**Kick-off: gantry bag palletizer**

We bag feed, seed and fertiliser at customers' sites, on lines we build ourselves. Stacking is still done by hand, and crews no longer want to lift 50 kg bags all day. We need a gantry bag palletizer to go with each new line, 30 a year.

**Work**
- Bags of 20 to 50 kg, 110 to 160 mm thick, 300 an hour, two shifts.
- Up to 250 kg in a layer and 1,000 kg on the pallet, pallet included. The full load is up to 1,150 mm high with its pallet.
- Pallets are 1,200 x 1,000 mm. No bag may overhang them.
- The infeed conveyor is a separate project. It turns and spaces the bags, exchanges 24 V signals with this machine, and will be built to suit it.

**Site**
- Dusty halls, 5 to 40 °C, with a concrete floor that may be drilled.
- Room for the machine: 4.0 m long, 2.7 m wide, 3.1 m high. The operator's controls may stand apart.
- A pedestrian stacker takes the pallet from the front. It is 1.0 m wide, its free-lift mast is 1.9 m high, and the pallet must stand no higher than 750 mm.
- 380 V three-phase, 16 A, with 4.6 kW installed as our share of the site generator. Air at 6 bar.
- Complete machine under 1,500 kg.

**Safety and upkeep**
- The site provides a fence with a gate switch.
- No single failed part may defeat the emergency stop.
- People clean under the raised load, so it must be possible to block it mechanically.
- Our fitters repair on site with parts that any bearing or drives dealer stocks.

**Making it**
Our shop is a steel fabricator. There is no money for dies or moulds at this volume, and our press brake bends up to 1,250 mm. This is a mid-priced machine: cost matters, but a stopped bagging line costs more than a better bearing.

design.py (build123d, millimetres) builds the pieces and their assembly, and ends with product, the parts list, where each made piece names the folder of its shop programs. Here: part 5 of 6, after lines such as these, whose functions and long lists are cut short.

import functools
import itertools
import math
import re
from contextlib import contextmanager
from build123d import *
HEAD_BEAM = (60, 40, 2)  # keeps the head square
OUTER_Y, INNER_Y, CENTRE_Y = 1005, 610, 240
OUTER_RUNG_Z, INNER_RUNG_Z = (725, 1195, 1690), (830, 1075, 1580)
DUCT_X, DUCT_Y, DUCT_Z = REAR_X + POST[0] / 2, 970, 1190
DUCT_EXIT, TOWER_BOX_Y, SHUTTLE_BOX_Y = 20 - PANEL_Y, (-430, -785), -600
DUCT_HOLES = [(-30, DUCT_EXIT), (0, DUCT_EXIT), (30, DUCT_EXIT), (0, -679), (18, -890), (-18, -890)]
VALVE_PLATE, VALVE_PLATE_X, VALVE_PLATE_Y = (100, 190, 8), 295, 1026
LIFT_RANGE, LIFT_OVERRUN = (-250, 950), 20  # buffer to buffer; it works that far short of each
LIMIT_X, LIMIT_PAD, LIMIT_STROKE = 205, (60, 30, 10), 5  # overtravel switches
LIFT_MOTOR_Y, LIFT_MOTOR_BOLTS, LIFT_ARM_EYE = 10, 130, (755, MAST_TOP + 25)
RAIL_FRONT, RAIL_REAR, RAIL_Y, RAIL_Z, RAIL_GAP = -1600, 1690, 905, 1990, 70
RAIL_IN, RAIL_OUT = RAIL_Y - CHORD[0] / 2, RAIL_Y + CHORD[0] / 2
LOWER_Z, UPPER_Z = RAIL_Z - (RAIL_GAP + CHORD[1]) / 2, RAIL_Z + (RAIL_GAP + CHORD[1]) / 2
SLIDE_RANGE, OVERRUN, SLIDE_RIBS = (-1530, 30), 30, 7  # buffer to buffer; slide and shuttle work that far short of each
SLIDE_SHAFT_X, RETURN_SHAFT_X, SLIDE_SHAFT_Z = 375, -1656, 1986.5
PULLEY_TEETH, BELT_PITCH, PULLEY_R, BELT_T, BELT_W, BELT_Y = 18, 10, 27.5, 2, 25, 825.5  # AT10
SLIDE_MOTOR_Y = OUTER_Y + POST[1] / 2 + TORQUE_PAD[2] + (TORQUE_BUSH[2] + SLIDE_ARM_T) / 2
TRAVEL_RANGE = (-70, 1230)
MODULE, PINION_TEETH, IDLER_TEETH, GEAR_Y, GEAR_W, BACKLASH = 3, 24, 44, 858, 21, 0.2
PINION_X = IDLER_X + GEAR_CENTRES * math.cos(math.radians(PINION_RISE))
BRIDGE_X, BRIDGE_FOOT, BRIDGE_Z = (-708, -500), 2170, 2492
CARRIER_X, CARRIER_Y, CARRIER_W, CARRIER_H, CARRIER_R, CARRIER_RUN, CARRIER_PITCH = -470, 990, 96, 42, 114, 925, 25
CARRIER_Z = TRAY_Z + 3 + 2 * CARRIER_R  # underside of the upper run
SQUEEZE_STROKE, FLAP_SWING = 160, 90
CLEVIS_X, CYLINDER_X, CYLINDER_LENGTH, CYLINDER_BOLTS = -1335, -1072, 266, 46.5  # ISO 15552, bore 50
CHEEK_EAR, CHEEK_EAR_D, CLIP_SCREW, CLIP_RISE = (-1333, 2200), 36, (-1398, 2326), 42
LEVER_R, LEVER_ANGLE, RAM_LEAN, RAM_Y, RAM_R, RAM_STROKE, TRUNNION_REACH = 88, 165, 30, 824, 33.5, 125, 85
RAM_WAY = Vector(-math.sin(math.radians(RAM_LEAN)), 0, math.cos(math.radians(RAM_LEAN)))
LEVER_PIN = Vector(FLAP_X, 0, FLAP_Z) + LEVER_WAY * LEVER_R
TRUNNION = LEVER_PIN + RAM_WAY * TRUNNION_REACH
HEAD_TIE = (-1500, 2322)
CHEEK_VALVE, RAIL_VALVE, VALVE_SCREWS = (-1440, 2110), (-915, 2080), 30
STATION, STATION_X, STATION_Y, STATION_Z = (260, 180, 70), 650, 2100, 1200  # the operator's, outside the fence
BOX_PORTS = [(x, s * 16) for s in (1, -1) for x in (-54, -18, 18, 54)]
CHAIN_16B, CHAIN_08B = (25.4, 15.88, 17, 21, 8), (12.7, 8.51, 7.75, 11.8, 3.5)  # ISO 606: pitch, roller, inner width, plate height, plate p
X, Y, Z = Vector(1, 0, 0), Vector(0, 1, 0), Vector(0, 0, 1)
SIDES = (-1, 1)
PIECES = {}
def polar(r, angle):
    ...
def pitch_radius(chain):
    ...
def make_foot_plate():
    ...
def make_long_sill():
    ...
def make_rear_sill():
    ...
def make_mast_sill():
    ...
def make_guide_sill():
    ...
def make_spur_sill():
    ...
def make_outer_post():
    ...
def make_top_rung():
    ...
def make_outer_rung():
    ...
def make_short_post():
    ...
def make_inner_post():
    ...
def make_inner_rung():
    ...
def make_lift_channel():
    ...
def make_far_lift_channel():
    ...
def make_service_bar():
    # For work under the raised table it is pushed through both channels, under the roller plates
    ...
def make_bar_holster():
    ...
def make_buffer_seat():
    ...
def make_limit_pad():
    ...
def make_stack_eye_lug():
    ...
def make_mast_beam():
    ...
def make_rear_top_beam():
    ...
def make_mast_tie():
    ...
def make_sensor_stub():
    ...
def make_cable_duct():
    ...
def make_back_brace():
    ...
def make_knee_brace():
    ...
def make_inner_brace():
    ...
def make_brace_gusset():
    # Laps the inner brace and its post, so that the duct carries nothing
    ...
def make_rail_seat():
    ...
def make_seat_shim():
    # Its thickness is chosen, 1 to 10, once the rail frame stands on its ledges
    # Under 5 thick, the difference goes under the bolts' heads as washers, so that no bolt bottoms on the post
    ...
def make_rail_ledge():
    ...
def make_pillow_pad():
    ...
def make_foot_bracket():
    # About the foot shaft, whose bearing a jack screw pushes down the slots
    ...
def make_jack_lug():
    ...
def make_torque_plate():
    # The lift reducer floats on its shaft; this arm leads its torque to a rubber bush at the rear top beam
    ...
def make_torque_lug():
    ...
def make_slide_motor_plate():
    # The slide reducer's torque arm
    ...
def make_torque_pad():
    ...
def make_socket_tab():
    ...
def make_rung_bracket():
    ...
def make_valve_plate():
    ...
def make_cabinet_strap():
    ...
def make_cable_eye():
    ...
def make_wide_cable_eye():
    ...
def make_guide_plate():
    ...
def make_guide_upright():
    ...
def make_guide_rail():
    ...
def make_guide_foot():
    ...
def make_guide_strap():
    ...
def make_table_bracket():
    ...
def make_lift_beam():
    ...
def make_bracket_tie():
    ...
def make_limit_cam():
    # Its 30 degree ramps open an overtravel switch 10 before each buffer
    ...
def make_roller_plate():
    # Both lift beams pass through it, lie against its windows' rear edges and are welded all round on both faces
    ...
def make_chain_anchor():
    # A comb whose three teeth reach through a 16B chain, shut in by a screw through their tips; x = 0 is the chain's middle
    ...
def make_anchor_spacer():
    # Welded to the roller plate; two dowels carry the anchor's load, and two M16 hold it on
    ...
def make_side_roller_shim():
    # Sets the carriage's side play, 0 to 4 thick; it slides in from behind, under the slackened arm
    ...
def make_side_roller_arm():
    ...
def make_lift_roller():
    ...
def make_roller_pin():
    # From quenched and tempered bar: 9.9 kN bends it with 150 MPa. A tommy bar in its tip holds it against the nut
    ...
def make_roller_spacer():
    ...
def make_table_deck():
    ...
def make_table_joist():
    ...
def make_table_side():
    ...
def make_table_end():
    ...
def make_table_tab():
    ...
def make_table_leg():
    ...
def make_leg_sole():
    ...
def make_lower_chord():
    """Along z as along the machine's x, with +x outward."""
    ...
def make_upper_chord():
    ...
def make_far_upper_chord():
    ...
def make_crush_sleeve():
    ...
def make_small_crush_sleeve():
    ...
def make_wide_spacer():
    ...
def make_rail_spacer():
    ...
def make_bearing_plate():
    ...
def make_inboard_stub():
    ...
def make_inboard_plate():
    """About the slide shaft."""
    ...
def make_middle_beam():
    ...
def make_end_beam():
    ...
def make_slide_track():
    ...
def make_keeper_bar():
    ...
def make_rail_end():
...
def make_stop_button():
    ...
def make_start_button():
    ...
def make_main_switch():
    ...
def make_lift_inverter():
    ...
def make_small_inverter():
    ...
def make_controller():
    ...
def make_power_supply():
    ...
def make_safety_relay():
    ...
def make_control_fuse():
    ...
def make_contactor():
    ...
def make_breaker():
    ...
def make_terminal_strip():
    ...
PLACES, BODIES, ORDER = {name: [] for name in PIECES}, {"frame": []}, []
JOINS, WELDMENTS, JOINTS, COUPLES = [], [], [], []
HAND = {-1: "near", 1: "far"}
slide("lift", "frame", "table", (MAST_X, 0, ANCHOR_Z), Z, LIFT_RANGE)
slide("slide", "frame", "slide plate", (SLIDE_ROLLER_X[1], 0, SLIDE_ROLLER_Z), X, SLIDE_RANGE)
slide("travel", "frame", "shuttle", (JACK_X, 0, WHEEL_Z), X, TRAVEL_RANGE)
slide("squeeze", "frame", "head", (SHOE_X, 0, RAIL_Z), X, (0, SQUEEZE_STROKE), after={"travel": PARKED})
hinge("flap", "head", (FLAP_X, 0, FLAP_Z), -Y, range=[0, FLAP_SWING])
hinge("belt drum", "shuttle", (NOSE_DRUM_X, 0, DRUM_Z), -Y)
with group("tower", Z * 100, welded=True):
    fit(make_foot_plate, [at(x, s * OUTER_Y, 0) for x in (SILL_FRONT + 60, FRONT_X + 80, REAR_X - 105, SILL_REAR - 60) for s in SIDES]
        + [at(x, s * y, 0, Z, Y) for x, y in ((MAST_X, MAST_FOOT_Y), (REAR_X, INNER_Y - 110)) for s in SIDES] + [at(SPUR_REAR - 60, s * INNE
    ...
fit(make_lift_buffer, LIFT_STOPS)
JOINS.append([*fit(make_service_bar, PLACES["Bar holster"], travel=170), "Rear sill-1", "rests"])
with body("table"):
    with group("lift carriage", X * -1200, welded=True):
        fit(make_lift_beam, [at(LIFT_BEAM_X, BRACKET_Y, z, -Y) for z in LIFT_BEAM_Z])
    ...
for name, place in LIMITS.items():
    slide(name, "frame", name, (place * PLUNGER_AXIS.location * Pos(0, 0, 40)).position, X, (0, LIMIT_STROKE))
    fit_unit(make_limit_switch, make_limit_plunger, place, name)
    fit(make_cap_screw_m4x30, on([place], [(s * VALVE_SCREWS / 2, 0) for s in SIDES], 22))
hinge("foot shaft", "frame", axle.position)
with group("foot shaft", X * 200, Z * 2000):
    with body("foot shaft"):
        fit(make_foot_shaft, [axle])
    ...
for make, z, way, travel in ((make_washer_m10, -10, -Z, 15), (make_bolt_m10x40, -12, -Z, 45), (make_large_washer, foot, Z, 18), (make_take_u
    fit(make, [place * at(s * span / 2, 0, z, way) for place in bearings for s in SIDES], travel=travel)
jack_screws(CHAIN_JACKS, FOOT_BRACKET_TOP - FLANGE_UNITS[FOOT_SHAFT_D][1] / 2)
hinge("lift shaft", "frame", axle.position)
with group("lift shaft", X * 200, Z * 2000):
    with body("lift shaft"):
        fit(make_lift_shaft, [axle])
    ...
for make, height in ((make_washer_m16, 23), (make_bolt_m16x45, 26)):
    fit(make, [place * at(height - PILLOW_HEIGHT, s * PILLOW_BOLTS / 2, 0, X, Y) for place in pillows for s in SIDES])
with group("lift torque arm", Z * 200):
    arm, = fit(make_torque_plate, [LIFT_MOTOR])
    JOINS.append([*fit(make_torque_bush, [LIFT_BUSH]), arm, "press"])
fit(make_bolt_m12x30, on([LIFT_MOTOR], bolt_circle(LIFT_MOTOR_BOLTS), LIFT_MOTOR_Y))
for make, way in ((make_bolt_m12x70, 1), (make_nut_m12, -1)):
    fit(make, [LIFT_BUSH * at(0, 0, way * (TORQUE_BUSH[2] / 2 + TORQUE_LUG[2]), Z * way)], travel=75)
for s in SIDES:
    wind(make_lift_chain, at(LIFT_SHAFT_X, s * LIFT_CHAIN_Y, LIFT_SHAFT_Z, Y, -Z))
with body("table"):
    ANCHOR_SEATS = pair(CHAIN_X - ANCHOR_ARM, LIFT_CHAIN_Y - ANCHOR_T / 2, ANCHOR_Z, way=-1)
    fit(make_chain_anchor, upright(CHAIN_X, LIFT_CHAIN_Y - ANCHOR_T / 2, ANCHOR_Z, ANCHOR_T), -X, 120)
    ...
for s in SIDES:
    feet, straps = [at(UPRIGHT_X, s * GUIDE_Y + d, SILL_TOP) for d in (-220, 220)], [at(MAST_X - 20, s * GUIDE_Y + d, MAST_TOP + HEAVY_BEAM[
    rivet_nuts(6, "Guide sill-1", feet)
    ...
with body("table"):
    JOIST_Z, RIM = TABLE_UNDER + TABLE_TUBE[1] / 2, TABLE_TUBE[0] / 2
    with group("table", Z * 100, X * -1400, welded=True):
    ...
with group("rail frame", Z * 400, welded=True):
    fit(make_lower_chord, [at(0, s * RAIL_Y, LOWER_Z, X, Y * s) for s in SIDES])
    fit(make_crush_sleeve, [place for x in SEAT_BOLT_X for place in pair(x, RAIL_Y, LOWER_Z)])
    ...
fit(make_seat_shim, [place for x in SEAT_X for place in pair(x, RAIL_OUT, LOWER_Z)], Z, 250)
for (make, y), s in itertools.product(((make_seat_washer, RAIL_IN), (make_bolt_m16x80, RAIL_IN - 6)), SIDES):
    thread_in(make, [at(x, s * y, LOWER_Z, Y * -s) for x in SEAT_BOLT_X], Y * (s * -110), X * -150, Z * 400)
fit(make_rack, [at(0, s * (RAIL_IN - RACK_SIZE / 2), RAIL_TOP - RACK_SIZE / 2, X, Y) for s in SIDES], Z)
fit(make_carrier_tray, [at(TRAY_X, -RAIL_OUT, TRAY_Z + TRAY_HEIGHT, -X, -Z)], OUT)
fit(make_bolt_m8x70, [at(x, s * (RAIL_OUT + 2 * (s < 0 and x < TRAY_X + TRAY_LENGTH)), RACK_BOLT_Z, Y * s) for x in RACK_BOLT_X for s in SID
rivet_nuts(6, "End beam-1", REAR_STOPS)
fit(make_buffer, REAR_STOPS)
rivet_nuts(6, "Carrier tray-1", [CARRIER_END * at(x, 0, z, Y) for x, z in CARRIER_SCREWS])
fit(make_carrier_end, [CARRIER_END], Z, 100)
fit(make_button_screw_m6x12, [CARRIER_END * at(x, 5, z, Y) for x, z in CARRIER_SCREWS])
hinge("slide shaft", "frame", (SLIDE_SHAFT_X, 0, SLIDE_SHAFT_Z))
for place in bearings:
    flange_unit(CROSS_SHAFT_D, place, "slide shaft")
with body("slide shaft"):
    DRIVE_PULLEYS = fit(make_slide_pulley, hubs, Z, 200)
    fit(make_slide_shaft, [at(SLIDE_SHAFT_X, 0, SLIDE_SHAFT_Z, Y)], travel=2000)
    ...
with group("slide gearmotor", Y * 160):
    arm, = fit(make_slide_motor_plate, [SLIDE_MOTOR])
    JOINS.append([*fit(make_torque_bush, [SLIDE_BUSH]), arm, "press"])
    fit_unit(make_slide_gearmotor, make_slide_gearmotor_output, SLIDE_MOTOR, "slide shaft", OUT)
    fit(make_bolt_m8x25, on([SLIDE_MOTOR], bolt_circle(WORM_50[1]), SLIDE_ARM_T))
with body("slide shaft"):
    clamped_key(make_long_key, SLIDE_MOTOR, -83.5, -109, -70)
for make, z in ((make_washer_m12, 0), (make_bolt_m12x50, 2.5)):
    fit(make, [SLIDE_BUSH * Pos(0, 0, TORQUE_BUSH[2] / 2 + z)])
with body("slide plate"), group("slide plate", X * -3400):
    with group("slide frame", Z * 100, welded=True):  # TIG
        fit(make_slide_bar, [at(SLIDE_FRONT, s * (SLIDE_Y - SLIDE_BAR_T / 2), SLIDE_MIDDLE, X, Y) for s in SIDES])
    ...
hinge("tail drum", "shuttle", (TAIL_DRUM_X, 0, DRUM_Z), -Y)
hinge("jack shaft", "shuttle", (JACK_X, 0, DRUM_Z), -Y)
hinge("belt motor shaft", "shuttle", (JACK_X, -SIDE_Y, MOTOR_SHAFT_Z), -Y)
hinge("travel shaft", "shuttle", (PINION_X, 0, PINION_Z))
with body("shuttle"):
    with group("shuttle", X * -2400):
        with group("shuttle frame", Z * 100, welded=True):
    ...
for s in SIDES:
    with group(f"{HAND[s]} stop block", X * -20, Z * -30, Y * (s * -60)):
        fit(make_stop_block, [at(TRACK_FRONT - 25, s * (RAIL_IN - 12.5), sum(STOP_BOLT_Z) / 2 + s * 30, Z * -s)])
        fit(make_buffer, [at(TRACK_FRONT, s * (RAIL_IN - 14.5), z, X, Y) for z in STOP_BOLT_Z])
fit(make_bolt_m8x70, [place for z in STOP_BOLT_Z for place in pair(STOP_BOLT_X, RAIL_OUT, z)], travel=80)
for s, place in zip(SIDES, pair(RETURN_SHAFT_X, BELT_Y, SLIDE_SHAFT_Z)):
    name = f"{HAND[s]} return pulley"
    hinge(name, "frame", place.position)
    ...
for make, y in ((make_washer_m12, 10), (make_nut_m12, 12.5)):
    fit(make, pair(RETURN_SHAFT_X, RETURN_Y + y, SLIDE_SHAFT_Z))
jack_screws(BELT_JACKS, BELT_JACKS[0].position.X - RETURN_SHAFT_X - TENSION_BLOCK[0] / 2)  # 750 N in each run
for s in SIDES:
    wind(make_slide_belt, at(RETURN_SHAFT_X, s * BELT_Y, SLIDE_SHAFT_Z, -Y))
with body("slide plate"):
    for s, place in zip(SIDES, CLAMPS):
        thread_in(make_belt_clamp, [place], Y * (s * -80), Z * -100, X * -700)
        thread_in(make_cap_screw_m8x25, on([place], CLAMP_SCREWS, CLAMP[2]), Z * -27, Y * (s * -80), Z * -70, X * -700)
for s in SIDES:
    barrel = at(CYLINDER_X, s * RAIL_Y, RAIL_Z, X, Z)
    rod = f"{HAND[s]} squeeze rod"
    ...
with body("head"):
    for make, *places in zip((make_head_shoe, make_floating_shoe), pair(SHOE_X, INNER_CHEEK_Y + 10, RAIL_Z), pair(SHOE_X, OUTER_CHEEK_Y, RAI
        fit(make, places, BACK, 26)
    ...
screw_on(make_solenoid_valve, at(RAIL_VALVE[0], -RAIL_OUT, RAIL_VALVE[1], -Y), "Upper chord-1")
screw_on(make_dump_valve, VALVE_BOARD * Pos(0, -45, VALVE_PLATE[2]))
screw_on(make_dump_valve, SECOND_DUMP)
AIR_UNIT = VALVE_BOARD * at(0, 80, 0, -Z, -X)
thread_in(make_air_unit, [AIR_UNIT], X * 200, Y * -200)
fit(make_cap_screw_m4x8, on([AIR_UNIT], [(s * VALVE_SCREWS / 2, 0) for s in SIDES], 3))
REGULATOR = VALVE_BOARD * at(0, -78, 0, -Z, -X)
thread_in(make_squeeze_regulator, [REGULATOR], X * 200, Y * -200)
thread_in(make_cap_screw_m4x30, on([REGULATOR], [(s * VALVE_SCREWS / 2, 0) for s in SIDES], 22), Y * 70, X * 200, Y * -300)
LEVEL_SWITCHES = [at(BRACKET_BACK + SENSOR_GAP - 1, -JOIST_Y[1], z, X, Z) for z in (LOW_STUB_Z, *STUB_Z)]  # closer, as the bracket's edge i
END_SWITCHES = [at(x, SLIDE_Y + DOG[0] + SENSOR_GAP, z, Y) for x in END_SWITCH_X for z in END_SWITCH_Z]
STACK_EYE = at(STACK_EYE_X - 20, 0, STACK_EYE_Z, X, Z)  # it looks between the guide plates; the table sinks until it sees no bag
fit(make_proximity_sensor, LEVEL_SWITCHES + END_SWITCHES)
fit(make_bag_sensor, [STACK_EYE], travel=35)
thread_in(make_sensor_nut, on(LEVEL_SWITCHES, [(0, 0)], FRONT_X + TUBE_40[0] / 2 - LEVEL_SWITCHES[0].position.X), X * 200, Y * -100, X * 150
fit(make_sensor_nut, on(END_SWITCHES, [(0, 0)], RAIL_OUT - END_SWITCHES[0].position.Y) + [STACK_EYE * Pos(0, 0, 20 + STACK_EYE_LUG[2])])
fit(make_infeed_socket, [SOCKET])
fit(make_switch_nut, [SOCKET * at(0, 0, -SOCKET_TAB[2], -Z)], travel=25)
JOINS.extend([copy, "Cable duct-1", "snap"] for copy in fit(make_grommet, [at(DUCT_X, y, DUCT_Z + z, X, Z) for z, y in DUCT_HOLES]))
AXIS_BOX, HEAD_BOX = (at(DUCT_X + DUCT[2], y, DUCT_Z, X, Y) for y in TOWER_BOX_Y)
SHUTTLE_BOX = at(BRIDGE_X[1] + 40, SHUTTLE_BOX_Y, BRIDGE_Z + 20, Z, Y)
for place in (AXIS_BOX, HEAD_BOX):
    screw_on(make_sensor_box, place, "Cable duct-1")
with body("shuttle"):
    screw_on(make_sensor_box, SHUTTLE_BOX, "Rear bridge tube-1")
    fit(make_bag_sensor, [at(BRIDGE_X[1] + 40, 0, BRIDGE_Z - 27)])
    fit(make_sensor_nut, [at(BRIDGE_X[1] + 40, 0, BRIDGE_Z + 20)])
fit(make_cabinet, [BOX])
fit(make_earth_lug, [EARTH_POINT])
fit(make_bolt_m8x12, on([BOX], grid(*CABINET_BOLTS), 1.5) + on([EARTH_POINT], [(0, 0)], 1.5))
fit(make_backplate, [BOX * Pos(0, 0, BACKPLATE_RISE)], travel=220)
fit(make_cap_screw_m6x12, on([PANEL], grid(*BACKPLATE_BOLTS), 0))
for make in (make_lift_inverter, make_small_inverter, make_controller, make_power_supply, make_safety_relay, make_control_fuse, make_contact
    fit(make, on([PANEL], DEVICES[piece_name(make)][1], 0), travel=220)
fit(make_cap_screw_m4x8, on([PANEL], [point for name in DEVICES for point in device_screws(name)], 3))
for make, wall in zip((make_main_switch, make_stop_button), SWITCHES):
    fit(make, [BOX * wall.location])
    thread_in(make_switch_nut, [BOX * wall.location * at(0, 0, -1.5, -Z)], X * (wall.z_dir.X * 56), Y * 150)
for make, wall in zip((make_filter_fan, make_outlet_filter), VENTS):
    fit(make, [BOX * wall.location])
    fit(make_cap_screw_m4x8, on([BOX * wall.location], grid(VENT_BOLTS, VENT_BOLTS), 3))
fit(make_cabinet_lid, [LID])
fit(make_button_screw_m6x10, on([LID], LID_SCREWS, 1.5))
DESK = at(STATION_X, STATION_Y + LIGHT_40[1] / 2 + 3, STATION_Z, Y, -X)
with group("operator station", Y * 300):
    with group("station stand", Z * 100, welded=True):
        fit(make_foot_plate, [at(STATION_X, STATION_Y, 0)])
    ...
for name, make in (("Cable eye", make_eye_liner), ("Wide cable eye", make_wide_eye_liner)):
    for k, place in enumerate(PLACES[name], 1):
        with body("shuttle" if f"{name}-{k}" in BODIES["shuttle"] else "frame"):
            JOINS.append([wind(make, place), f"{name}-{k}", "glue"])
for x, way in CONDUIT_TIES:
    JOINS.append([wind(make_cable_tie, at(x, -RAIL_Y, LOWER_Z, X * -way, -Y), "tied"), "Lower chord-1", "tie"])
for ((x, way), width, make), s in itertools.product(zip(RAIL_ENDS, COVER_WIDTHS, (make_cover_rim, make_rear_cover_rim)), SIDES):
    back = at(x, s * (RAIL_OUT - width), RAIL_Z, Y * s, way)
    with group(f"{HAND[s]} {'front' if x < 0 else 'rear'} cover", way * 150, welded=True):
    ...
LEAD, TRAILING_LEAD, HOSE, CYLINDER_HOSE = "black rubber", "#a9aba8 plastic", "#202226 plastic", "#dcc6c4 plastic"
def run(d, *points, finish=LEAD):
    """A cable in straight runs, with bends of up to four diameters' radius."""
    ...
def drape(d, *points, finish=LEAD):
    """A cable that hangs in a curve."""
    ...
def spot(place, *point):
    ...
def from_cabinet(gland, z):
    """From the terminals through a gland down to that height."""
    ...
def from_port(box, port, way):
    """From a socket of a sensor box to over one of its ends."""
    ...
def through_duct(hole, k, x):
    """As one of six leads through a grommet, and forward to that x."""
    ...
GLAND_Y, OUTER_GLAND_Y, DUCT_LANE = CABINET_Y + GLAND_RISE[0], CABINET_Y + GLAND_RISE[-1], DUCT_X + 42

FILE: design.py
ENTRY, STOP_TAIL, START_TAIL = spot(DESK, STATION_GLAND[0], -35, STATION_GLAND[1]), *(spot(DESK, *point, STATION[2] - 45) for point in STATION_BUTTONS)
run(12, *from_cabinet(11, 6), (STATION_X - 100, ENTRY.Y, 6), (STATION_X, ENTRY.Y, 150), ENTRY, spot(DESK, 0, 10, STATION[2] - 30))  # operator box
for tail in (STOP_TAIL, START_TAIL):
    run(4, ENTRY, tail - Y * 15, tail)
run(4, ENTRY, spot(DESK, GATE_SOCKET[0], -35, GATE_SOCKET[1]), spot(DESK, GATE_SOCKET[0], 10 - STATION[1] / 2, GATE_SOCKET[1]))
LOW_LIMIT, HIGH_LIMIT = (spot(place, LIMIT_PAD[0] / 2, 0, 11) for place in LIMITS.values())
run(6, *from_cabinet(12, 900), (260, INNER_Y + 70, 900), (260, LOW_LIMIT.Y + 6, 900), LOW_LIMIT + Vector(25, 6, 0), LOW_LIMIT + Y * 6)  # overtravel switches, in series
run(6, LOW_LIMIT - Y * 6, LOW_LIMIT + Vector(25, -6, 0), HIGH_LIMIT + Vector(25, -6, 0), HIGH_LIMIT - Y * 6)
for gland, d, x in ((8, 12, LIFT_LEAD_X - 8), (7, 7, LIFT_LEAD_X + 8)):  # lift motor with brake, and its encoder
    run(d, *from_cabinet(gland, 990), (x, INNER_Y + 60, 990), (x, INNER_Y + 60, INNER_RUNG_Z[2] + 60), (x, LIFT_MOTOR_Y + 138, INNER_RUNG_Z[2] + 60))
for gland, d, x, z in ((1, 10, 812, 2120), (2, 7, 830, 2136)):  # slide motor with brake, and its encoder
    run(d, *from_cabinet(gland, 1050 - 15 * gland), (x, GLAND_Y, 1050 - 15 * gland), (x, GLAND_Y, 1920), (x, SLIDE_MOTOR_Y + 35, z), (SLIDE_SHAFT_X + 227, SLIDE_MOTOR_Y + 35, z))

LOOP_X, LOOP_Z = CARRIER_X + CARRIER_RUN, CARRIER_Z + CARRIER_H / 2 - CARRIER_R
SHUTTLE_ENDS = [[(-420, -930, 2450), (-420, -655, 2450), (-420, -655, 2768), (-420, -724, 2768)],  # belt motor
                [(-415, -900, 2420), (-415, -600, 2420), (-370, -600, 2523), spot(SHUTTLE_BOX, 0, -28, 11)],  # signals
                [(-400, -900, 2400), (-400, -862, 2230), (100, -862, 2230), (100, -790, 2415), (PINION_X - 240, -790, 2415)]]  # travel motor
for k, ends in enumerate(SHUTTLE_ENDS):
    z, y, riser, low = DUCT_HOLES[k][0] + DUCT_Z, -CARRIER_Y + 20 * (k - 1), 262 + 14 * k, 1005 - 15 * k
    loop = [(LOOP_X + p.X, y, LOOP_Z + p.Y) for p in (polar(CARRIER_R / math.cos(math.pi / 12), a) for a in range(-75, 76, 30))]
    run(10, *from_cabinet(3 + k, low), (DUCT_LANE, GLAND_Y, low), (DUCT_LANE, GLAND_Y, z), (DUCT_LANE, DUCT_EXIT, z), (riser, DUCT_EXIT, z),
        (riser, DUCT_EXIT, 1775 + 14 * k), (110, DUCT_EXIT, 1775 + 14 * k), (110, y, 1775 + 14 * k), (110, y, LOOP_Z - CARRIER_R),
        "shuttle", *loop, (CARRIER_X - 5, y, LOOP_Z + CARRIER_R), (CARRIER_X - 5, y, 2400), *ends, finish=TRAILING_LEAD)
run(6, "shuttle", spot(SHUTTLE_BOX, *BOX_PORTS[0], 14), spot(SHUTTLE_BOX, *BOX_PORTS[0], 256), (BRIDGE_X[1] + 24, -724, 2768))  # belt encoder
run(6, "shuttle", *from_port(SHUTTLE_BOX, 4, -1), (-400, -720, 2523), (-400, -830, 2523), (-400, -830, 2228), (70, -830, 2228), (70, -750, 2415), (PINION_X - 240, -750, 2415))  # travel encoder
run(5, "shuttle", *from_port(SHUTTLE_BOX, 3, 1), (BRIDGE_X[1] + 40, 0, BRIDGE_Z + 80), (BRIDGE_X[1] + 40, 0, BRIDGE_Z - 27 + SENSOR_LENGTH))  # bag sensor

run(9, *from_cabinet(6, 960), (DUCT_X + 14, GLAND_Y, 960), (DUCT_X + 14, GLAND_Y, DUCT_Z), spot(AXIS_BOX, 75, 0, 11))  # trunks of the tower's sensor boxes
run(9, *from_cabinet(9, 1020), (DUCT_X + 14, OUTER_GLAND_Y, 1020), (DUCT_X + 14, OUTER_GLAND_Y, DUCT_Z + 38), spot(AXIS_BOX, -120, 38, 11), spot(HEAD_BOX, 75, 20, 11))
for k, place in enumerate(LEVEL_SWITCHES):
    tail = spot(place, 0, 0, SENSOR_LENGTH)
    run(5, *from_port(AXIS_BOX, 4 + k, -1), *through_duct(3, 3 + k, tail.X + 30 + 6 * k), tail + X * (30 + 6 * k), tail)
for k, place in enumerate(END_SWITCHES):
    tail, lane = spot(place, 0, 0, SENSOR_LENGTH), EYE_Y + 6 * SIDES[k % 2]
    window, low = (-770 + 8 * k, HOSE_Z) if tail.X < 0 else (1450 + 8 * k, HOME_LEAD_Z)
    ends = from_port(AXIS_BOX, k, 1)
    run(5, *ends, (ends[-1].X, lane - 60, ends[-1].Z), (DUCT_X + 62 + 6 * k, lane, ends[-1].Z), (DUCT_X + 62 + 6 * k, lane, low), (window, lane, low),
        (window, lane, RAIL_Z), (window, tail.Y + 22, RAIL_Z), tail + Y * 22, tail)
tail = spot(STACK_EYE, 0, 0, SENSOR_LENGTH)
run(5, *from_port(HEAD_BOX, 6, -1), *through_duct(5, 0, 760), (760, -690, DUCT_Z - 18), (320, -690, DUCT_Z - 18), (320, -676, 1800), (228, -676, 1880), (228, -676, 1954),
    (228, -60, 1954), tail + X * 18, tail)
run(6, *from_port(HEAD_BOX, 7, -1), *through_duct(5, 4, 660), (560, -900, 1110), (500, -1040, 1140), (420, -1035, 1160), (360, -985, 1135), spot(SOCKET, 0, 0, -50), spot(SOCKET, 0, 0, -18))

CONDUIT_START, CONDUIT_END = (170, -944, 2035), spot(CLIP, 10, CLIP_RISE, 12.5)
TIED = [(x, -RAIL_OUT - 11, LOWER_Z + way * CONDUIT_OFFSET) for x, way in CONDUIT_TIES]
DUMP_VALVE = VALVE_BOARD * Pos(0, -45, VALVE_PLATE[2])
run(5, *from_cabinet(10, 1000), (DUCT_X + 26, OUTER_GLAND_Y, 1000), (DUCT_X + 26, OUTER_GLAND_Y, DUCT_Z - 42), (DUCT_X + 26, -870, DUCT_Z - 42), *through_duct(5, 2, 450),
    (450, -905, 1600), (420, -1045, 1600), spot(DUMP_VALVE, 55, 75, 11), spot(DUMP_VALVE, 55, 42, 11))  # from the safety relay's terminals to the dump valve
run(5, (450, -904, 1560), (505, -904, 1620), (505, -904, 1765), spot(SECOND_DUMP, 55, 75, 11), spot(SECOND_DUMP, 55, 42, 11))  # the second one's cores part from it here
for k, d in enumerate((3, 3, 3, 3, 5, 5)):  # four reed switches and two valve coils, into the conduit
    grommet, corner = through_duct(4, k, 405 + 5 * k)
    mouth = Vector(CONDUIT_START[0] - 2, CONDUIT_START[1], 2000) + polar(5, 60 * k)
    run(d, *from_port(HEAD_BOX, k, -1), grommet, corner, (*corner[:2], 1780 + 5 * k), (mouth.X, corner[1], 1780 + 5 * k), (mouth.X, mouth.Y, 1850), mouth)
run(10, (200, -1400, 6), (200, -1100, 6), (262, -1100, 140), (262, -915, 140), (244, -915, 1500), spot(AIR_UNIT, 30, -150, 26), spot(AIR_UNIT, 30, -80, 26), finish=HOSE)  # works air
drape(8, spot(AIR_UNIT, -30, -80, 26), (328, -1002, 1480), (345, -1030, 1435), (400, -1062, 1450), (442, -1075, 1530), spot(SECOND_DUMP, 0, -32, 11), finish=HOSE)
drape(8, spot(SECOND_DUMP, -26, -32, 11), (420, -1078, 1560), (385, -1082, 1475), (330, -1070, 1430), (298, -1050, 1452), spot(DUMP_VALVE, 0, -32, 11), finish=HOSE)
drape(8, spot(DUMP_VALVE, -26, -32, 11), (269, -1043, 1460), (262, -1000, 1425), (250, -940, 1480), (247, -938, 1600), (247, -938, 1690), (243, -938, 1750), (175, -940, 1785), (162, -944, 1900), (162, -944, 1990), finish=HOSE)
run(6, (262, -1000, 1425), (250, -1015, 1450), spot(REGULATOR, 45, 0, 11), spot(REGULATOR, 21, 0, 11), finish=HOSE)  # teed off to the regulator
run(6, spot(REGULATOR, -21, 0, 11), spot(REGULATOR, -50, 0, 11), (345, -925, 1492), (306, -925, 1600), (306, -925, 1750), (155, -925, 1760), (155, -944, 1840), (155, -944, 1980), finish=HOSE)
drape(21, CONDUIT_START, (150, -944, 1965), (50, -944, 1925), TIED[1], (-410, -942, 1928), TIED[0], (-800, -964, 1915), (-960, -964, 1992), (-1080, -964, 2026),
      (-1230, -960, 2026), "head", (-1380, -958, 2018), (-1470, -958, 2052), (-1512, -958, 2150), (-1485, -958, 2275), (-1450, -957, 2346), spot(CLIP, -12, CLIP_RISE, 12.5), CONDUIT_END)  # conduit: air and 24 V to the head
drape(5, (-975, -964, 2000), (-930, -950, 2036), (-850, -945, 2040), (-825, -941, 2100), (-845, -941, 2138), (RAIL_VALVE[0] + 55, -941, RAIL_VALVE[1] + 42))
drape(8, (-900, -964, 1968), (-912, -950, 2015), (RAIL_VALVE[0], -941, RAIL_VALVE[1] - 32), finish=HOSE)
drape(5, "head", CONDUIT_END, (-1362, -952, 2340), (-1335, -952, 2225), (-1375, -955, 2180), (CHEEK_VALVE[0] + 55, -955, CHEEK_VALVE[1] + 42))
drape(8, "head", (-1425, -958, 2032), (-1438, -956, 2055), (CHEEK_VALVE[0], -955, CHEEK_VALVE[1] - 32), finish=HOSE)
for x in (CYLINDER_X + 55, CYLINDER_X + 55 + SQUEEZE_STROKE):  # reed switches of the near cylinders
    drape(3, (-960, -962, 1992), (x, -945, 2002), (x, -929, RAIL_Z + 14), finish=TRAILING_LEAD)
for height in (33, 33 + RAM_STROKE):
    reed = TRUNNION + RAM_WAY * height - Y * (RAM_Y + RAM_R)
    drape(3, "head", CONDUIT_END, (-1382, -935, 2366), (-1480, -890, 2365), "near flap cylinder", reed + X * 25 - Y * 25, reed, finish=TRAILING_LEAD)
for end, x in zip(SIDES, (CYLINDER_X + 15, CYLINDER_X + CYLINDER_LENGTH - 15)):  # squeeze cylinders, teed at the near one
    port, low, cross = RAIL_VALVE[0] + end * 26, HOSE_Z + 4 * end, 690 - 5 * end
    drape(6, (port, -941, RAIL_VALVE[1] - 32), (port + end * 5, -948, 2025), (x - end * 25, -958, 1998), (x, -937, RAIL_Z), finish=CYLINDER_HOSE)
    lane = [(x, 873, RAIL_Z), (x, 864, RAIL_Z), (x, EYE_Y, low), (cross, EYE_Y, low), (cross, EYE_Y, RAIL_Z + 4 * end), (CROSSING_X, EYE_Y, RAIL_Z + 4 * end)]
    run(6, *[(px, s * y, z) for s in SIDES for px, y, z in lane[::-s]], finish=CYLINDER_HOSE)
for end, height in zip(SIDES, (165, 28)):  # flap cylinders, likewise
    back = RAM_WAY.cross(Y) * -1
    ports = [TRUNNION + Y * (s * RAM_Y) + RAM_WAY * height + back * RAM_R for s in SIDES]
    drape(6, "head", (CHEEK_VALVE[0] + end * 26, -955, CHEEK_VALVE[1] - 32), (CHEEK_VALVE[0] + end * 26 - 10, -975, 2055), (-1545, -975 + 5 * end, 2100), (-1545, -905 + 5 * end, 2200),
          (-1520, -895 + 5 * end, 2365), "near flap cylinder", ports[0] + back * 28 - Y * 20, ports[0], finish=CYLINDER_HOSE)
    tie = [(HEAD_TIE[0] - 5 + 4 * end, s * 700, HEAD_TIE[1] + HEAD_BEAM[1] / 2 + 4) for s in SIDES]
    run(6, "near flap cylinder", ports[0], ports[0] + back * 30 + Y * 25, "head", *tie, "far flap cylinder", ports[1] + back * 30 - Y * 25, ports[1], finish=CYLINDER_HOSE)


# ======================================================================== Drive trains
def per_mm(radius):
    """Degrees that a wheel of that radius turns for each millimetre."""
    return math.degrees(1 / radius)


def belted(follows, drive, between, belt, **more):
    COUPLES.append({"follows": follows, "drive": drive, "between": between, "belt": belt, **more})


for k in range(2):
    top, foot, chain = LIFT_SPROCKETS[k], FOOT_SPROCKETS[k], f"Lift chain-{k + 1}"
    belted("lift shaft", "lift", [top, f"Chain anchor-{k + 1}"], chain, ratio=per_mm(pitch_radius(CHAIN_16B)))
    belted("foot shaft", "lift shaft", [foot, top], chain, ratio=1)
belted("slide shaft", "slide", [DRIVE_PULLEYS[0], "Belt clamp-1"], "Slide belt-1", ratio=360 / (PULLEY_TEETH * BELT_PITCH))
for k, s in enumerate(SIDES):
    belted(f"{HAND[s]} return pulley", "slide shaft", [f"Return pulley-{k + 1}", DRIVE_PULLEYS[k]], f"Slide belt-{k + 1}")
belted("tail drum", "belt drum", ["Drum tube-1", "Drum lagging-1"], "Conveyor belt-1")
belted("jack shaft", "belt drum", [JACK_SPROCKET, NOSE_SPROCKET], "Nose chain-1")
belted("belt motor shaft", "jack shaft", [MOTOR_SPROCKET, GUARDED_SPROCKET], "Motor chain-1")
COUPLES += [
    {"follows": "near idler gear", "drive": "travel", "ratio": per_mm(MODULE * IDLER_TEETH / 2), "between": ["Idler gear-1", "Rack-1"]},
    {"follows": "travel shaft", "drive": "near idler gear", "ratio": -IDLER_TEETH / PINION_TEETH, "between": ["Pinion-1", "Idler gear-1"]},
    {"follows": "far idler gear", "drive": "travel shaft", "ratio": -PINION_TEETH / IDLER_TEETH, "between": ["Idler gear-2", "Pinion-2"]},
]

def seams(assembly):
    # A weld wherever two pieces of one weldment meet along a face; decks, pans, tracks and guide plates are only stitched
    names = [f"{name}-{k + 1}" for name in PIECES for k in range(len(PLACES[name]))]
    solids = {name: copy.solid() for name, copy in zip(names, assembly.children)}
    for weldment in WELDMENTS:
        boxes = {name: solids[name].bounding_box() for name in weldment}
        for a, b in itertools.combinations(weldment, 2):
            shared = sorted(min(p, q) - max(u, v) for p, q, u, v in zip(boxes[a].max, boxes[b].max, boxes[a].min, boxes[b].min))
            if shared[0] > -0.2 and shared[1] > 2.5 and solids[a].distance_to(solids[b]) < 0.2:
                yield [b, a, "weld"]


if __name__ == "__main__":
    assembly = Compound(children=[
        *[place * make_foot_plate() for place in PLACES["Foot plate"]],  # Foot plate
        *[place * make_long_sill() for place in PLACES["Long sill"]],  # Long sill
        *[place * make_rear_sill() for place in PLACES["Rear sill"]],  # Rear sill
        *[place * make_mast_sill() for place in PLACES["Mast sill"]],  # Mast sill
        *[place * make_guide_sill() for place in PLACES["Guide sill"]],  # Guide sill
        *[place * make_spur_sill() for place in PLACES["Spur sill"]],  # Spur sill
        *[place * make_outer_post() for place in PLACES["Outer post"]],  # Outer post
        *[place * make_top_rung() for place in PLACES["Top rung"]],  # Top rung
        *[place * make_outer_rung() for place in PLACES["Outer rung"]],  # Outer rung
        *[place * make_short_post() for place in PLACES["Short post"]],  # Short post
        *[place * make_inner_post() for place in PLACES["Inner post"]],  # Inner post
        *[place * make_inner_rung() for place in PLACES["Inner rung"]],  # Inner rung
        *[place * make_lift_channel() for place in PLACES["Lift channel"]],  # Lift channel
        *[place * make_far_lift_channel() for place in PLACES["Far lift channel"]],  # Far lift channel
        *[place * make_service_bar() for place in PLACES["Service bar"]],  # Service bar
        *[place * make_bar_holster() for place in PLACES["Bar holster"]],  # Bar holster
        *[place * make_buffer_seat() for place in PLACES["Buffer seat"]],  # Buffer seat
        *[place * make_limit_pad() for place in PLACES["Limit pad"]],  # Limit pad
        *[place * make_stack_eye_lug() for place in PLACES["Stack eye lug"]],  # Stack eye lug
        *[place * make_mast_beam() for place in PLACES["Mast beam"]],  # Mast beam
        *[place * make_rear_top_beam() for place in PLACES["Rear top beam"]],  # Rear top beam
        *[place * make_mast_tie() for place in PLACES["Mast tie"]],  # Mast tie
        *[place * make_sensor_stub() for place in PLACES["Sensor stub"]],  # Sensor stub
        *[place * make_cable_duct() for place in PLACES["Cable duct"]],  # Cable duct
        *[place * make_back_brace() for place in PLACES["Back brace"]],  # Back brace
        *[place * make_knee_brace() for place in PLACES["Knee brace"]],  # Knee brace
        *[place * make_inner_brace() for place in PLACES["Inner brace"]],  # Inner brace
        *[place * make_brace_gusset() for place in PLACES["Brace gusset"]],  # Brace gusset
        *[place * make_rail_seat() for place in PLACES["Rail seat"]],  # Rail seat
        *[place * make_seat_shim() for place in PLACES["Seat shim"]],  # Seat shim
        *[place * make_rail_ledge() for place in PLACES["Rail ledge"]],  # Rail ledge
        *[place * make_pillow_pad() for place in PLACES["Pillow pad"]],  # Pillow pad
        *[place * make_foot_bracket() for place in PLACES["Foot bracket"]],  # Foot bracket
        *[place * make_jack_lug() for place in PLACES["Jack lug"]],  # Jack lug
        *[place * make_torque_plate() for place in PLACES["Torque plate"]],  # Torque plate
        *[place * make_torque_lug() for place in PLACES["Torque lug"]],  # Torque lug
        *[place * make_slide_motor_plate() for place in PLACES["Slide motor plate"]],  # Slide motor plate
        *[place * make_torque_pad() for place in PLACES["Torque pad"]],  # Torque pad
        *[place * make_socket_tab() for place in PLACES["Socket tab"]],  # Socket tab
        *[place * make_rung_bracket() for place in PLACES["Rung bracket"]],  # Rung bracket
        *[place * make_valve_plate() for place in PLACES["Valve plate"]],  # Valve plate
        *[place * make_cabinet_strap() for place in PLACES["Cabinet strap"]],  # Cabinet strap
        *[place * make_cable_eye() for place in PLACES["Cable eye"]],  # Cable eye
        *[place * make_wide_cable_eye() for place in PLACES["Wide cable eye"]],  # Wide cable eye
        *[place * make_guide_plate() for place in PLACES["Guide plate"]],  # Guide plate
        *[place * make_guide_upright() for place in PLACES["Guide upright"]],  # Guide upright
        *[place * make_guide_rail() for place in PLACES["Guide rail"]],  # Guide rail
        *[place * make_guide_foot() for place in PLACES["Guide foot"]],  # Guide foot
        *[place * make_guide_strap() for place in PLACES["Guide strap"]],  # Guide strap
        *[place * make_table_bracket() for place in PLACES["Table bracket"]],  # Table bracket
        *[place * make_lift_beam() for place in PLACES["Lift beam"]],  # Lift beam
        *[place * make_bracket_tie() for place in PLACES["Bracket tie"]],  # Bracket tie
        *[place * make_limit_cam() for place in PLACES["Limit cam"]],  # Limit cam
        *[place * make_roller_plate() for place in PLACES["Roller plate"]],  # Roller plate
        *[place * make_chain_anchor() for place in PLACES["Chain anchor"]],  # Chain anchor
        *[place * make_anchor_spacer() for place in PLACES["Anchor spacer"]],  # Anchor spacer
        *[place * make_side_roller_shim() for place in PLACES["Side roller shim"]],  # Side roller shim
        *[place * make_side_roller_arm() for place in PLACES["Side roller arm"]],  # Side roller arm
        *[place * make_lift_roller() for place in PLACES["Lift roller"]],  # Lift roller
        *[place * make_roller_pin() for place in PLACES["Roller pin"]],  # Roller pin
        *[place * make_roller_spacer() for place in PLACES["Roller spacer"]],  # Roller spacer
        *[place * make_table_deck() for place in PLACES["Table deck"]],  # Table deck
        *[place * make_table_joist() for place in PLACES["Table joist"]],  # Table joist
        *[place * make_table_side() for place in PLACES["Table side"]],  # Table side
        *[place * make_table_end() for place in PLACES["Table end"]],  # Table end
        *[place * make_table_tab() for place in PLACES["Table tab"]],  # Table tab
        *[place * make_table_leg() for place in PLACES["Table leg"]],  # Table leg
        *[place * make_leg_sole() for place in PLACES["Leg sole"]],  # Leg sole
        *[place * make_lower_chord() for place in PLACES["Lower chord"]],  # Lower chord
        *[place * make_upper_chord() for place in PLACES["Upper chord"]],  # Upper chord
        *[place * make_far_upper_chord() for place in PLACES["Far upper chord"]],  # Far upper chord
        *[place * make_crush_sleeve() for place in PLACES["Crush sleeve"]],  # Crush sleeve
        *[place * make_small_crush_sleeve() for place in PLACES["Small crush sleeve"]],  # Small crush sleeve
        *[place * make_wide_spacer() for place in PLACES["Wide spacer"]],  # Wide spacer
        *[place * make_rail_spacer() for place in PLACES["Rail spacer"]],  # Rail spacer
        *[place * make_bearing_plate() for place in PLACES["Bearing plate"]],  # Bearing plate
        *[place * make_inboard_stub() for place in PLACES["Inboard stub"]],  # Inboard stub
        *[place * make_inboard_plate() for place in PLACES["Inboard plate"]],  # Inboard plate
        *[place * make_middle_beam() for place in PLACES["Middle beam"]],  # Middle beam
        *[place * make_end_beam() for place in PLACES["End beam"]],  # End beam
        *[place * make_slide_track() for place in PLACES["Slide track"]],  # Slide track
        *[place * make_keeper_bar() for place in PLACES["Keeper bar"]],  # Keeper bar
        *[place * make_rail_end() for place in PLACES["Rail end"]],  # Rail end
        *[place * make_return_plate() for place in PLACES["Return plate"]],  # Return plate
        *[place * make_tension_block() for place in PLACES["Tension block"]],  # Tension block
        *[place * make_rack() for place in PLACES["Rack"]],  # Rack
        *[place * make_stop_block() for place in PLACES["Stop block"]],  # Stop block
        *[place * make_cover_rim() for place in PLACES["Cover rim"]],  # Cover rim
        *[place * make_rear_cover_rim() for place in PLACES["Rear cover rim"]],  # Rear cover rim
        *[place * make_cover_face() for place in PLACES["Cover face"]],  # Cover face
        *[place * make_carrier_tray() for place in PLACES["Carrier tray"]],  # Carrier tray
        *[place * make_slide_deck() for place in PLACES["Slide deck"]],  # Slide deck
        *[place * make_slide_rib() for place in PLACES["Slide rib"]],  # Slide rib
        *[place * make_slide_bar() for place in PLACES["Slide bar"]],  # Slide bar
        *[place * make_slide_dog() for place in PLACES["Slide dog"]],  # Slide dog
        *[place * make_slide_button() for place in PLACES["Slide button"]],  # Slide button
        *[place * make_clamp_pad() for place in PLACES["Clamp pad"]],  # Clamp pad
        *[place * make_shuttle_side() for place in PLACES["Shuttle side"]],  # Shuttle side
        *[place * make_cross_tube() for place in PLACES["Cross tube"]],  # Cross tube
        *[place * make_wiper() for place in PLACES["Wiper"]],  # Wiper
        *[place * make_bed_pan() for place in PLACES["Bed pan"]],  # Bed pan
        *[place * make_shuttle_dog() for place in PLACES["Shuttle dog"]],  # Shuttle dog
        *[place * make_side_roller_lug() for place in PLACES["Side roller lug"]],  # Side roller lug
        *[place * make_take_up_lug() for place in PLACES["Take up lug"]],  # Take up lug
        *[place * make_wheel() for place in PLACES["Wheel"]],  # Wheel
        *[place * make_wheel_pin() for place in PLACES["Wheel pin"]],  # Wheel pin
        *[place * make_gear_bush() for place in PLACES["Gear bush"]],  # Gear bush
        *[place * make_idler_gear() for place in PLACES["Idler gear"]],  # Idler gear
        *[place * make_pinion() for place in PLACES["Pinion"]],  # Pinion
        *[place * make_jack_shaft() for place in PLACES["Jack shaft"]],  # Jack shaft
        *[place * make_jack_plate() for place in PLACES["Jack plate"]],  # Jack plate
        *[place * make_nose_drive_stub() for place in PLACES["Nose drive stub"]],  # Nose drive stub
        *[place * make_nose_stub() for place in PLACES["Nose stub"]],  # Nose stub
        *[place * make_nose_tube() for place in PLACES["Nose tube"]],  # Nose tube
        *[place * make_tail_shaft() for place in PLACES["Tail shaft"]],  # Tail shaft
        *[place * make_drum_tube() for place in PLACES["Drum tube"]],  # Drum tube
        *[place * make_drum_hub() for place in PLACES["Drum hub"]],  # Drum hub
        *[place * make_front_bridge_post() for place in PLACES["Front bridge post"]],  # Front bridge post
        *[place * make_rear_bridge_post() for place in PLACES["Rear bridge post"]],  # Rear bridge post
        *[place * make_bridge_rung() for place in PLACES["Bridge rung"]],  # Bridge rung
        *[place * make_front_bridge_tube() for place in PLACES["Front bridge tube"]],  # Front bridge tube
        *[place * make_rear_bridge_tube() for place in PLACES["Rear bridge tube"]],  # Rear bridge tube
        *[place * make_belt_motor_plate() for place in PLACES["Belt motor plate"]],  # Belt motor plate
        *[place * make_motor_gusset() for place in PLACES["Motor gusset"]],  # Motor gusset
        *[place * make_guard_rim() for place in PLACES["Guard rim"]],  # Guard rim
        *[place * make_guard_face() for place in PLACES["Guard face"]],  # Guard face
        *[place * make_guard_tab() for place in PLACES["Guard tab"]],  # Guard tab
        *[place * make_trough_side() for place in PLACES["Trough side"]],  # Trough side
        *[place * make_trough_stay() for place in PLACES["Trough stay"]],  # Trough stay
        *[place * make_trough_post() for place in PLACES["Trough post"]],  # Trough post
        *[place * make_deflector_arm() for place in PLACES["Deflector arm"]],  # Deflector arm
        *[place * make_deflector() for place in PLACES["Deflector"]],  # Deflector
        *[place * make_carrier_arm() for place in PLACES["Carrier arm"]],  # Carrier arm
        *[place * make_outer_cheek() for place in PLACES["Outer cheek"]],  # Outer cheek
        *[place * make_inner_cheek() for place in PLACES["Inner cheek"]],  # Inner cheek
        *[place * make_trunnion_plate() for place in PLACES["Trunnion plate"]],  # Trunnion plate
        *[place * make_head_tie() for place in PLACES["Head tie"]],  # Head tie
        *[place * make_head_shoe() for place in PLACES["Head shoe"]],  # Head shoe
        *[place * make_floating_shoe() for place in PLACES["Floating shoe"]],  # Floating shoe
        *[place * make_shoe_sleeve() for place in PLACES["Shoe sleeve"]],  # Shoe sleeve
        *[place * make_tongue() for place in PLACES["Tongue"]],  # Tongue
        *[place * make_foot_base() for place in PLACES["Foot base"]],  # Foot base
        *[place * make_foot_flange() for place in PLACES["Foot flange"]],  # Foot flange
        *[place * make_flap_sheet() for place in PLACES["Flap sheet"]],  # Flap sheet
        *[place * make_flap_pad() for place in PLACES["Flap pad"]],  # Flap pad
        *[place * make_flap_lip() for place in PLACES["Flap lip"]],  # Flap lip
        *[place * make_flap_rib() for place in PLACES["Flap rib"]],  # Flap rib
        *[place * make_flap_shaft() for place in PLACES["Flap shaft"]],  # Flap shaft
        *[place * make_flap_lever() for place in PLACES["Flap lever"]],  # Flap lever
        *[place * make_backplate() for place in PLACES["Backplate"]],  # Backplate
        *[place * make_station_post() for place in PLACES["Station post"]],  # Station post
        *[place * make_station_plate() for place in PLACES["Station plate"]],  # Station plate
        *[place * make_bolt_m8x12() for place in PLACES["Bolt M8x12"]],  # Bolt M8x12
        *[place * make_bolt_m8x16() for place in PLACES["Bolt M8x16"]],  # Bolt M8x16
        *[place * make_bolt_m8x25() for place in PLACES["Bolt M8x25"]],  # Bolt M8x25
        *[place * make_bolt_m8x70() for place in PLACES["Bolt M8x70"]],  # Bolt M8x70
        *[place * make_bolt_m10x25() for place in PLACES["Bolt M10x25"]],  # Bolt M10x25
        *[place * make_bolt_m10x30() for place in PLACES["Bolt M10x30"]],  # Bolt M10x30
        *[place * make_bolt_m10x40() for place in PLACES["Bolt M10x40"]],  # Bolt M10x40
        *[place * make_bolt_m10x70() for place in PLACES["Bolt M10x70"]],  # Bolt M10x70
        *[place * make_bolt_m10x80() for place in PLACES["Bolt M10x80"]],  # Bolt M10x80
        *[place * make_bolt_m10x130() for place in PLACES["Bolt M10x130"]],  # Bolt M10x130
        *[place * make_bolt_m12x25() for place in PLACES["Bolt M12x25"]],  # Bolt M12x25
        *[place * make_bolt_m12x30() for place in PLACES["Bolt M12x30"]],  # Bolt M12x30
        *[place * make_bolt_m12x50() for place in PLACES["Bolt M12x50"]],  # Bolt M12x50
        *[place * make_bolt_m12x70() for place in PLACES["Bolt M12x70"]],  # Bolt M12x70
        *[place * make_bolt_m12x100() for place in PLACES["Bolt M12x100"]],  # Bolt M12x100
        *[place * make_bolt_m16x45() for place in PLACES["Bolt M16x45"]],  # Bolt M16x45
        *[place * make_bolt_m16x55() for place in PLACES["Bolt M16x55"]],  # Bolt M16x55
        *[place * make_bolt_m16x80() for place in PLACES["Bolt M16x80"]],  # Bolt M16x80
        *[place * make_button_screw_m5x10() for place in PLACES["Button screw M5x10"]],  # Button screw M5x10
        *[place * make_button_screw_m6x10() for place in PLACES["Button screw M6x10"]],  # Button screw M6x10
        *[place * make_button_screw_m6x12() for place in PLACES["Button screw M6x12"]],  # Button screw M6x12
        *[place * make_cap_screw_m4x8() for place in PLACES["Cap screw M4x8"]],  # Cap screw M4x8
        *[place * make_cap_screw_m4x30() for place in PLACES["Cap screw M4x30"]],  # Cap screw M4x30
        *[place * make_cap_screw_m6x12() for place in PLACES["Cap screw M6x12"]],  # Cap screw M6x12
        *[place * make_cap_screw_m6x25() for place in PLACES["Cap screw M6x25"]],  # Cap screw M6x25
        *[place * make_cap_screw_m6x70() for place in PLACES["Cap screw M6x70"]],  # Cap screw M6x70
        *[place * make_cap_screw_m8x20() for place in PLACES["Cap screw M8x20"]],  # Cap screw M8x20
        *[place * make_cap_screw_m8x25() for place in PLACES["Cap screw M8x25"]],  # Cap screw M8x25
        *[place * make_set_screw() for place in PLACES["Set screw"]],  # Set screw
        *[place * make_pin_nut() for place in PLACES["Pin nut"]],  # Pin nut
        *[place * make_take_up_nut() for place in PLACES["Take up nut"]],  # Take up nut
        *[place * make_nut_m12() for place in PLACES["Nut M12"]],  # Nut M12
        *[place * make_gear_nut() for place in PLACES["Gear nut"]],  # Gear nut
        *[place * make_washer_m16() for place in PLACES["Washer M16"]],  # Washer M16
        *[place * make_washer_m12() for place in PLACES["Washer M12"]],  # Washer M12
        *[place * make_washer_m10() for place in PLACES["Washer M10"]],  # Washer M10
        *[place * make_large_washer() for place in PLACES["Large washer"]],  # Large washer
        *[place * make_seat_washer() for place in PLACES["Seat washer"]],  # Seat washer
        *[place * make_pin_washer() for place in PLACES["Pin washer"]],  # Pin washer
        *[place * make_button_washer() for place in PLACES["Button washer"]],  # Button washer
        *[place * make_anchor_dowel() for place in PLACES["Anchor dowel"]],  # Anchor dowel
        *[place * make_stud_nut() for place in PLACES["Stud nut"]],  # Stud nut
        *[place * make_keeper_nut() for place in PLACES["Keeper nut"]],  # Keeper nut
        *[place * make_sensor_nut() for place in PLACES["Sensor nut"]],  # Sensor nut
        *[place * make_rivet_nut_m4() for place in PLACES["Rivet nut M4"]],  # Rivet nut M4
        *[place * make_rivet_nut_m6() for place in PLACES["Rivet nut M6"]],  # Rivet nut M6
        *[place * make_rivet_nut_m8() for place in PLACES["Rivet nut M8"]],  # Rivet nut M8
        *[place * make_grommet() for place in PLACES["Grommet"]],  # Grommet
        *[place * make_eye_liner() for place in PLACES["Eye liner"]],  # Eye liner
        *[place * make_wide_eye_liner() for place in PLACES["Wide eye liner"]],  # Wide eye liner
        *[place * make_cable_tie() for place in PLACES["Cable tie"]],  # Cable tie
        *[place * make_conduit_clip() for place in PLACES["Conduit clip"]],  # Conduit clip
        *[place * make_earth_lug() for place in PLACES["Earth lug"]],  # Earth lug
        *[place * make_switch_nut() for place in PLACES["Switch nut"]],  # Switch nut
        *[place * make_shaft_circlip() for place in PLACES["Shaft circlip"]],  # Shaft circlip
        *[place * make_bore_circlip() for place in PLACES["Bore circlip"]],  # Bore circlip
        *[place * make_short_key() for place in PLACES["Short key"]],  # Short key
        *[place * make_long_key() for place in PLACES["Long key"]],  # Long key
        *[place * make_sprocket_key() for place in PLACES["Sprocket key"]],  # Sprocket key
        *[place * make_reducer_key() for place in PLACES["Reducer key"]],  # Reducer key
        *[place * make_clevis_pin() for place in PLACES["Clevis pin"]],  # Clevis pin
        *[place * make_clevis_clip() for place in PLACES["Clevis clip"]],  # Clevis clip
        *[place * make_trunnion_screw() for place in PLACES["Trunnion screw"]],  # Trunnion screw
        *[place * make_buffer() for place in PLACES["Buffer"]],  # Buffer
        *[place * make_lift_buffer() for place in PLACES["Lift buffer"]],  # Lift buffer
        *[place * make_torque_bush() for place in PLACES["Torque bush"]],  # Torque bush
        *[place * make_bearing_inner() for place in PLACES["Bearing inner"]],  # Bearing inner
        *[place * make_bearing_outer() for place in PLACES["Bearing outer"]],  # Bearing outer
        *[place * make_tail_bearing_inner() for place in PLACES["Tail bearing inner"]],  # Tail bearing inner
        *[place * make_tail_bearing_outer() for place in PLACES["Tail bearing outer"]],  # Tail bearing outer
        *[place * make_small_flange_housing() for place in PLACES["Small flange housing"]],  # Small flange housing
        *[place * make_small_flange_bearing() for place in PLACES["Small flange bearing"]],  # Small flange bearing
        *[place * make_flange_housing() for place in PLACES["Flange housing"]],  # Flange housing
        *[place * make_flange_bearing() for place in PLACES["Flange bearing"]],  # Flange bearing
        *[place * make_pillow_housing() for place in PLACES["Pillow housing"]],  # Pillow housing
        *[place * make_pillow_bearing() for place in PLACES["Pillow bearing"]],  # Pillow bearing
        *[place * make_track_roller_stud() for place in PLACES["Track roller stud"]],  # Track roller stud
        *[place * make_track_roller() for place in PLACES["Track roller"]],  # Track roller
        *[place * make_support_washer() for place in PLACES["Support washer"]],  # Support washer
        *[place * make_set_collar() for place in PLACES["Set collar"]],  # Set collar
        *[place * make_collar_screw() for place in PLACES["Collar screw"]],  # Collar screw
        *[place * make_lift_sprocket() for place in PLACES["Lift sprocket"]],  # Lift sprocket
        *[place * make_foot_sprocket() for place in PLACES["Foot sprocket"]],  # Foot sprocket
        *[place * make_belt_sprocket() for place in PLACES["Belt sprocket"]],  # Belt sprocket
        *[place * make_nose_sprocket() for place in PLACES["Nose sprocket"]],  # Nose sprocket
        *[place * make_lift_chain() for place in PLACES["Lift chain"]],  # Lift chain
        *[place * make_motor_chain() for place in PLACES["Motor chain"]],  # Motor chain
        *[place * make_nose_chain() for place in PLACES["Nose chain"]],  # Nose chain
        *[place * make_slide_pulley() for place in PLACES["Slide pulley"]],  # Slide pulley
        *[place * make_return_bearing() for place in PLACES["Return bearing"]],  # Return bearing
        *[place * make_return_pulley() for place in PLACES["Return pulley"]],  # Return pulley
        *[place * make_slide_shaft() for place in PLACES["Slide shaft"]],  # Slide shaft
        *[place * make_travel_shaft() for place in PLACES["Travel shaft"]],  # Travel shaft
        *[place * make_slide_belt() for place in PLACES["Slide belt"]],  # Slide belt
        *[place * make_belt_clamp() for place in PLACES["Belt clamp"]],  # Belt clamp
        *[place * make_conveyor_belt() for place in PLACES["Conveyor belt"]],  # Conveyor belt
        *[place * make_drum_lagging() for place in PLACES["Drum lagging"]],  # Drum lagging
        *[place * make_carrier_end() for place in PLACES["Carrier end"]],  # Carrier end
        *[place * make_cable_carrier() for place in PLACES["Cable carrier"]],  # Cable carrier
        *[place * make_belt_gearmotor() for place in PLACES["Belt gearmotor"]],  # Belt gearmotor
        *[place * make_belt_gearmotor_output() for place in PLACES["Belt gearmotor output"]],  # Belt gearmotor output
        *[place * make_travel_gearmotor() for place in PLACES["Travel gearmotor"]],  # Travel gearmotor
        *[place * make_travel_gearmotor_output() for place in PLACES["Travel gearmotor output"]],  # Travel gearmotor output
        *[place * make_slide_gearmotor() for place in PLACES["Slide gearmotor"]],  # Slide gearmotor
        *[place * make_slide_gearmotor_output() for place in PLACES["Slide gearmotor output"]],  # Slide gearmotor output
        *[place * make_lift_gearmotor() for place in PLACES["Lift gearmotor"]],  # Lift gearmotor
        *[place * make_lift_gearmotor_output() for place in PLACES["Lift gearmotor output"]],  # Lift gearmotor output
        *[place * make_lift_shaft() for place in PLACES["Lift shaft"]],  # Lift shaft
        *[place * make_foot_shaft() for place in PLACES["Foot shaft"]],  # Foot shaft
        *[place * make_squeeze_cylinder() for place in PLACES["Squeeze cylinder"]],  # Squeeze cylinder
        *[place * make_squeeze_rod() for place in PLACES["Squeeze rod"]],  # Squeeze rod
        *[place * make_flap_cylinder() for place in PLACES["Flap cylinder"]],  # Flap cylinder
        *[place * make_flap_rod() for place in PLACES["Flap rod"]],  # Flap rod
        *[place * make_solenoid_valve() for place in PLACES["Solenoid valve"]],  # Solenoid valve
        *[place * make_dump_valve() for place in PLACES["Dump valve"]],  # Dump valve
        *[place * make_air_unit() for place in PLACES["Air unit"]],  # Air unit
        *[place * make_squeeze_regulator() for place in PLACES["Squeeze regulator"]],  # Squeeze regulator
        *[place * make_proximity_sensor() for place in PLACES["Proximity sensor"]],  # Proximity sensor
        *[place * make_bag_sensor() for place in PLACES["Bag sensor"]],  # Bag sensor
        *[place * make_sensor_box() for place in PLACES["Sensor box"]],  # Sensor box
        *[place * make_infeed_socket() for place in PLACES["Infeed socket"]],  # Infeed socket
        *[place * make_limit_switch() for place in PLACES["Limit switch"]],  # Limit switch
        *[place * make_limit_plunger() for place in PLACES["Limit plunger"]],  # Limit plunger
        *[place * make_cabinet() for place in PLACES["Cabinet"]],  # Cabinet
        *[place * make_cabinet_lid() for place in PLACES["Cabinet lid"]],  # Cabinet lid
        *[place * make_operator_box() for place in PLACES["Operator box"]],  # Operator box
        *[place * make_filter_fan() for place in PLACES["Filter fan"]],  # Filter fan
        *[place * make_outlet_filter() for place in PLACES["Outlet filter"]],  # Outlet filter
        *[place * make_stop_button() for place in PLACES["Stop button"]],  # Stop button
        *[place * make_start_button() for place in PLACES["Start button"]],  # Start button
        *[place * make_main_switch() for place in PLACES["Main switch"]],  # Main switch
        *[place * make_lift_inverter() for place in PLACES["Lift inverter"]],  # Lift inverter
        *[place * make_small_inverter() for place in PLACES["Small inverter"]],  # Small inverter
        *[place * make_controller() for place in PLACES["Controller"]],  # Controller
        *[place * make_power_supply() for place in PLACES["Power supply"]],  # Power supply
        *[place * make_safety_relay() for place in PLACES["Safety relay"]],  # Safety relay
        *[place * make_control_fuse() for place in PLACES["Control fuse"]],  # Control fuse
        *[place * make_contactor() for place in PLACES["Contactor"]],  # Contactor
        *[place * make_breaker() for place in PLACES["Breaker"]],  # Breaker
        *[place * make_terminal_strip() for place in PLACES["Terminal strip"]],  # Terminal strip
    ])

    product = {
        "name": "gantry bag palletizer",
        "yearly": 30,
        "pieces": PIECES,
        "bodies": BODIES,
        "joins": [*seams(assembly), *JOINS],
        "joints": JOINTS,
        "stops": [
            {"joint": "lift", "at": LIFT_RANGE[0], "between": ["Lift beam-1", "Lift buffer-1"]},
            {"joint": "lift", "at": LIFT_RANGE[1], "between": ["Lift beam-2", "Lift buffer-3"]},
            {"joint": "slide", "at": SLIDE_RANGE[0], "between": ["Slide dog-1", "Buffer-5"]},
            {"joint": "slide", "at": SLIDE_RANGE[1], "between": [f"Slide rib-{SLIDE_RIBS}", "Buffer-1"]},
            {"joint": "travel", "at": TRAVEL_RANGE[0], "between": ["Shuttle dog-1", "Buffer-6"]},
            {"joint": "travel", "at": TRAVEL_RANGE[1], "between": ["Shuttle side-1", "Buffer-3"]},
            # The pistons meet their cylinders' ends
            {"joint": "squeeze", "at": 0, "between": ["Squeeze rod-1", "Squeeze cylinder-1"]},
            {"joint": "squeeze", "at": SQUEEZE_STROKE, "between": ["Squeeze rod-1", "Squeeze cylinder-1"]},
            *[{"joint": name, "at": end, "between": [f"Limit plunger-{k}", f"Limit switch-{k}"]} for k, name in enumerate(LIMITS, 1) for end in (0, LIMIT_STROKE)],
        ],
        "followers": [{"joint": name, "between": [f"Limit plunger-{k}", "Limit cam-1"], "toward": -1} for k, name in enumerate(LIMITS, 1)],
        "loops": [{"between": [f"{HAND[s]} flap rod", "flap"], "at": list(LEVER_PIN + Y * (s * RAM_Y)), "axis": [0, 1, 0]} for s in SIDES]
        + [{"between": [f"{HAND[s]} squeeze rod", "head"], "at": [CLEVIS_X, s * RAIL_Y, RAIL_Z], "axis": [0, 1, 0]} for s in SIDES],
        "couples": COUPLES,
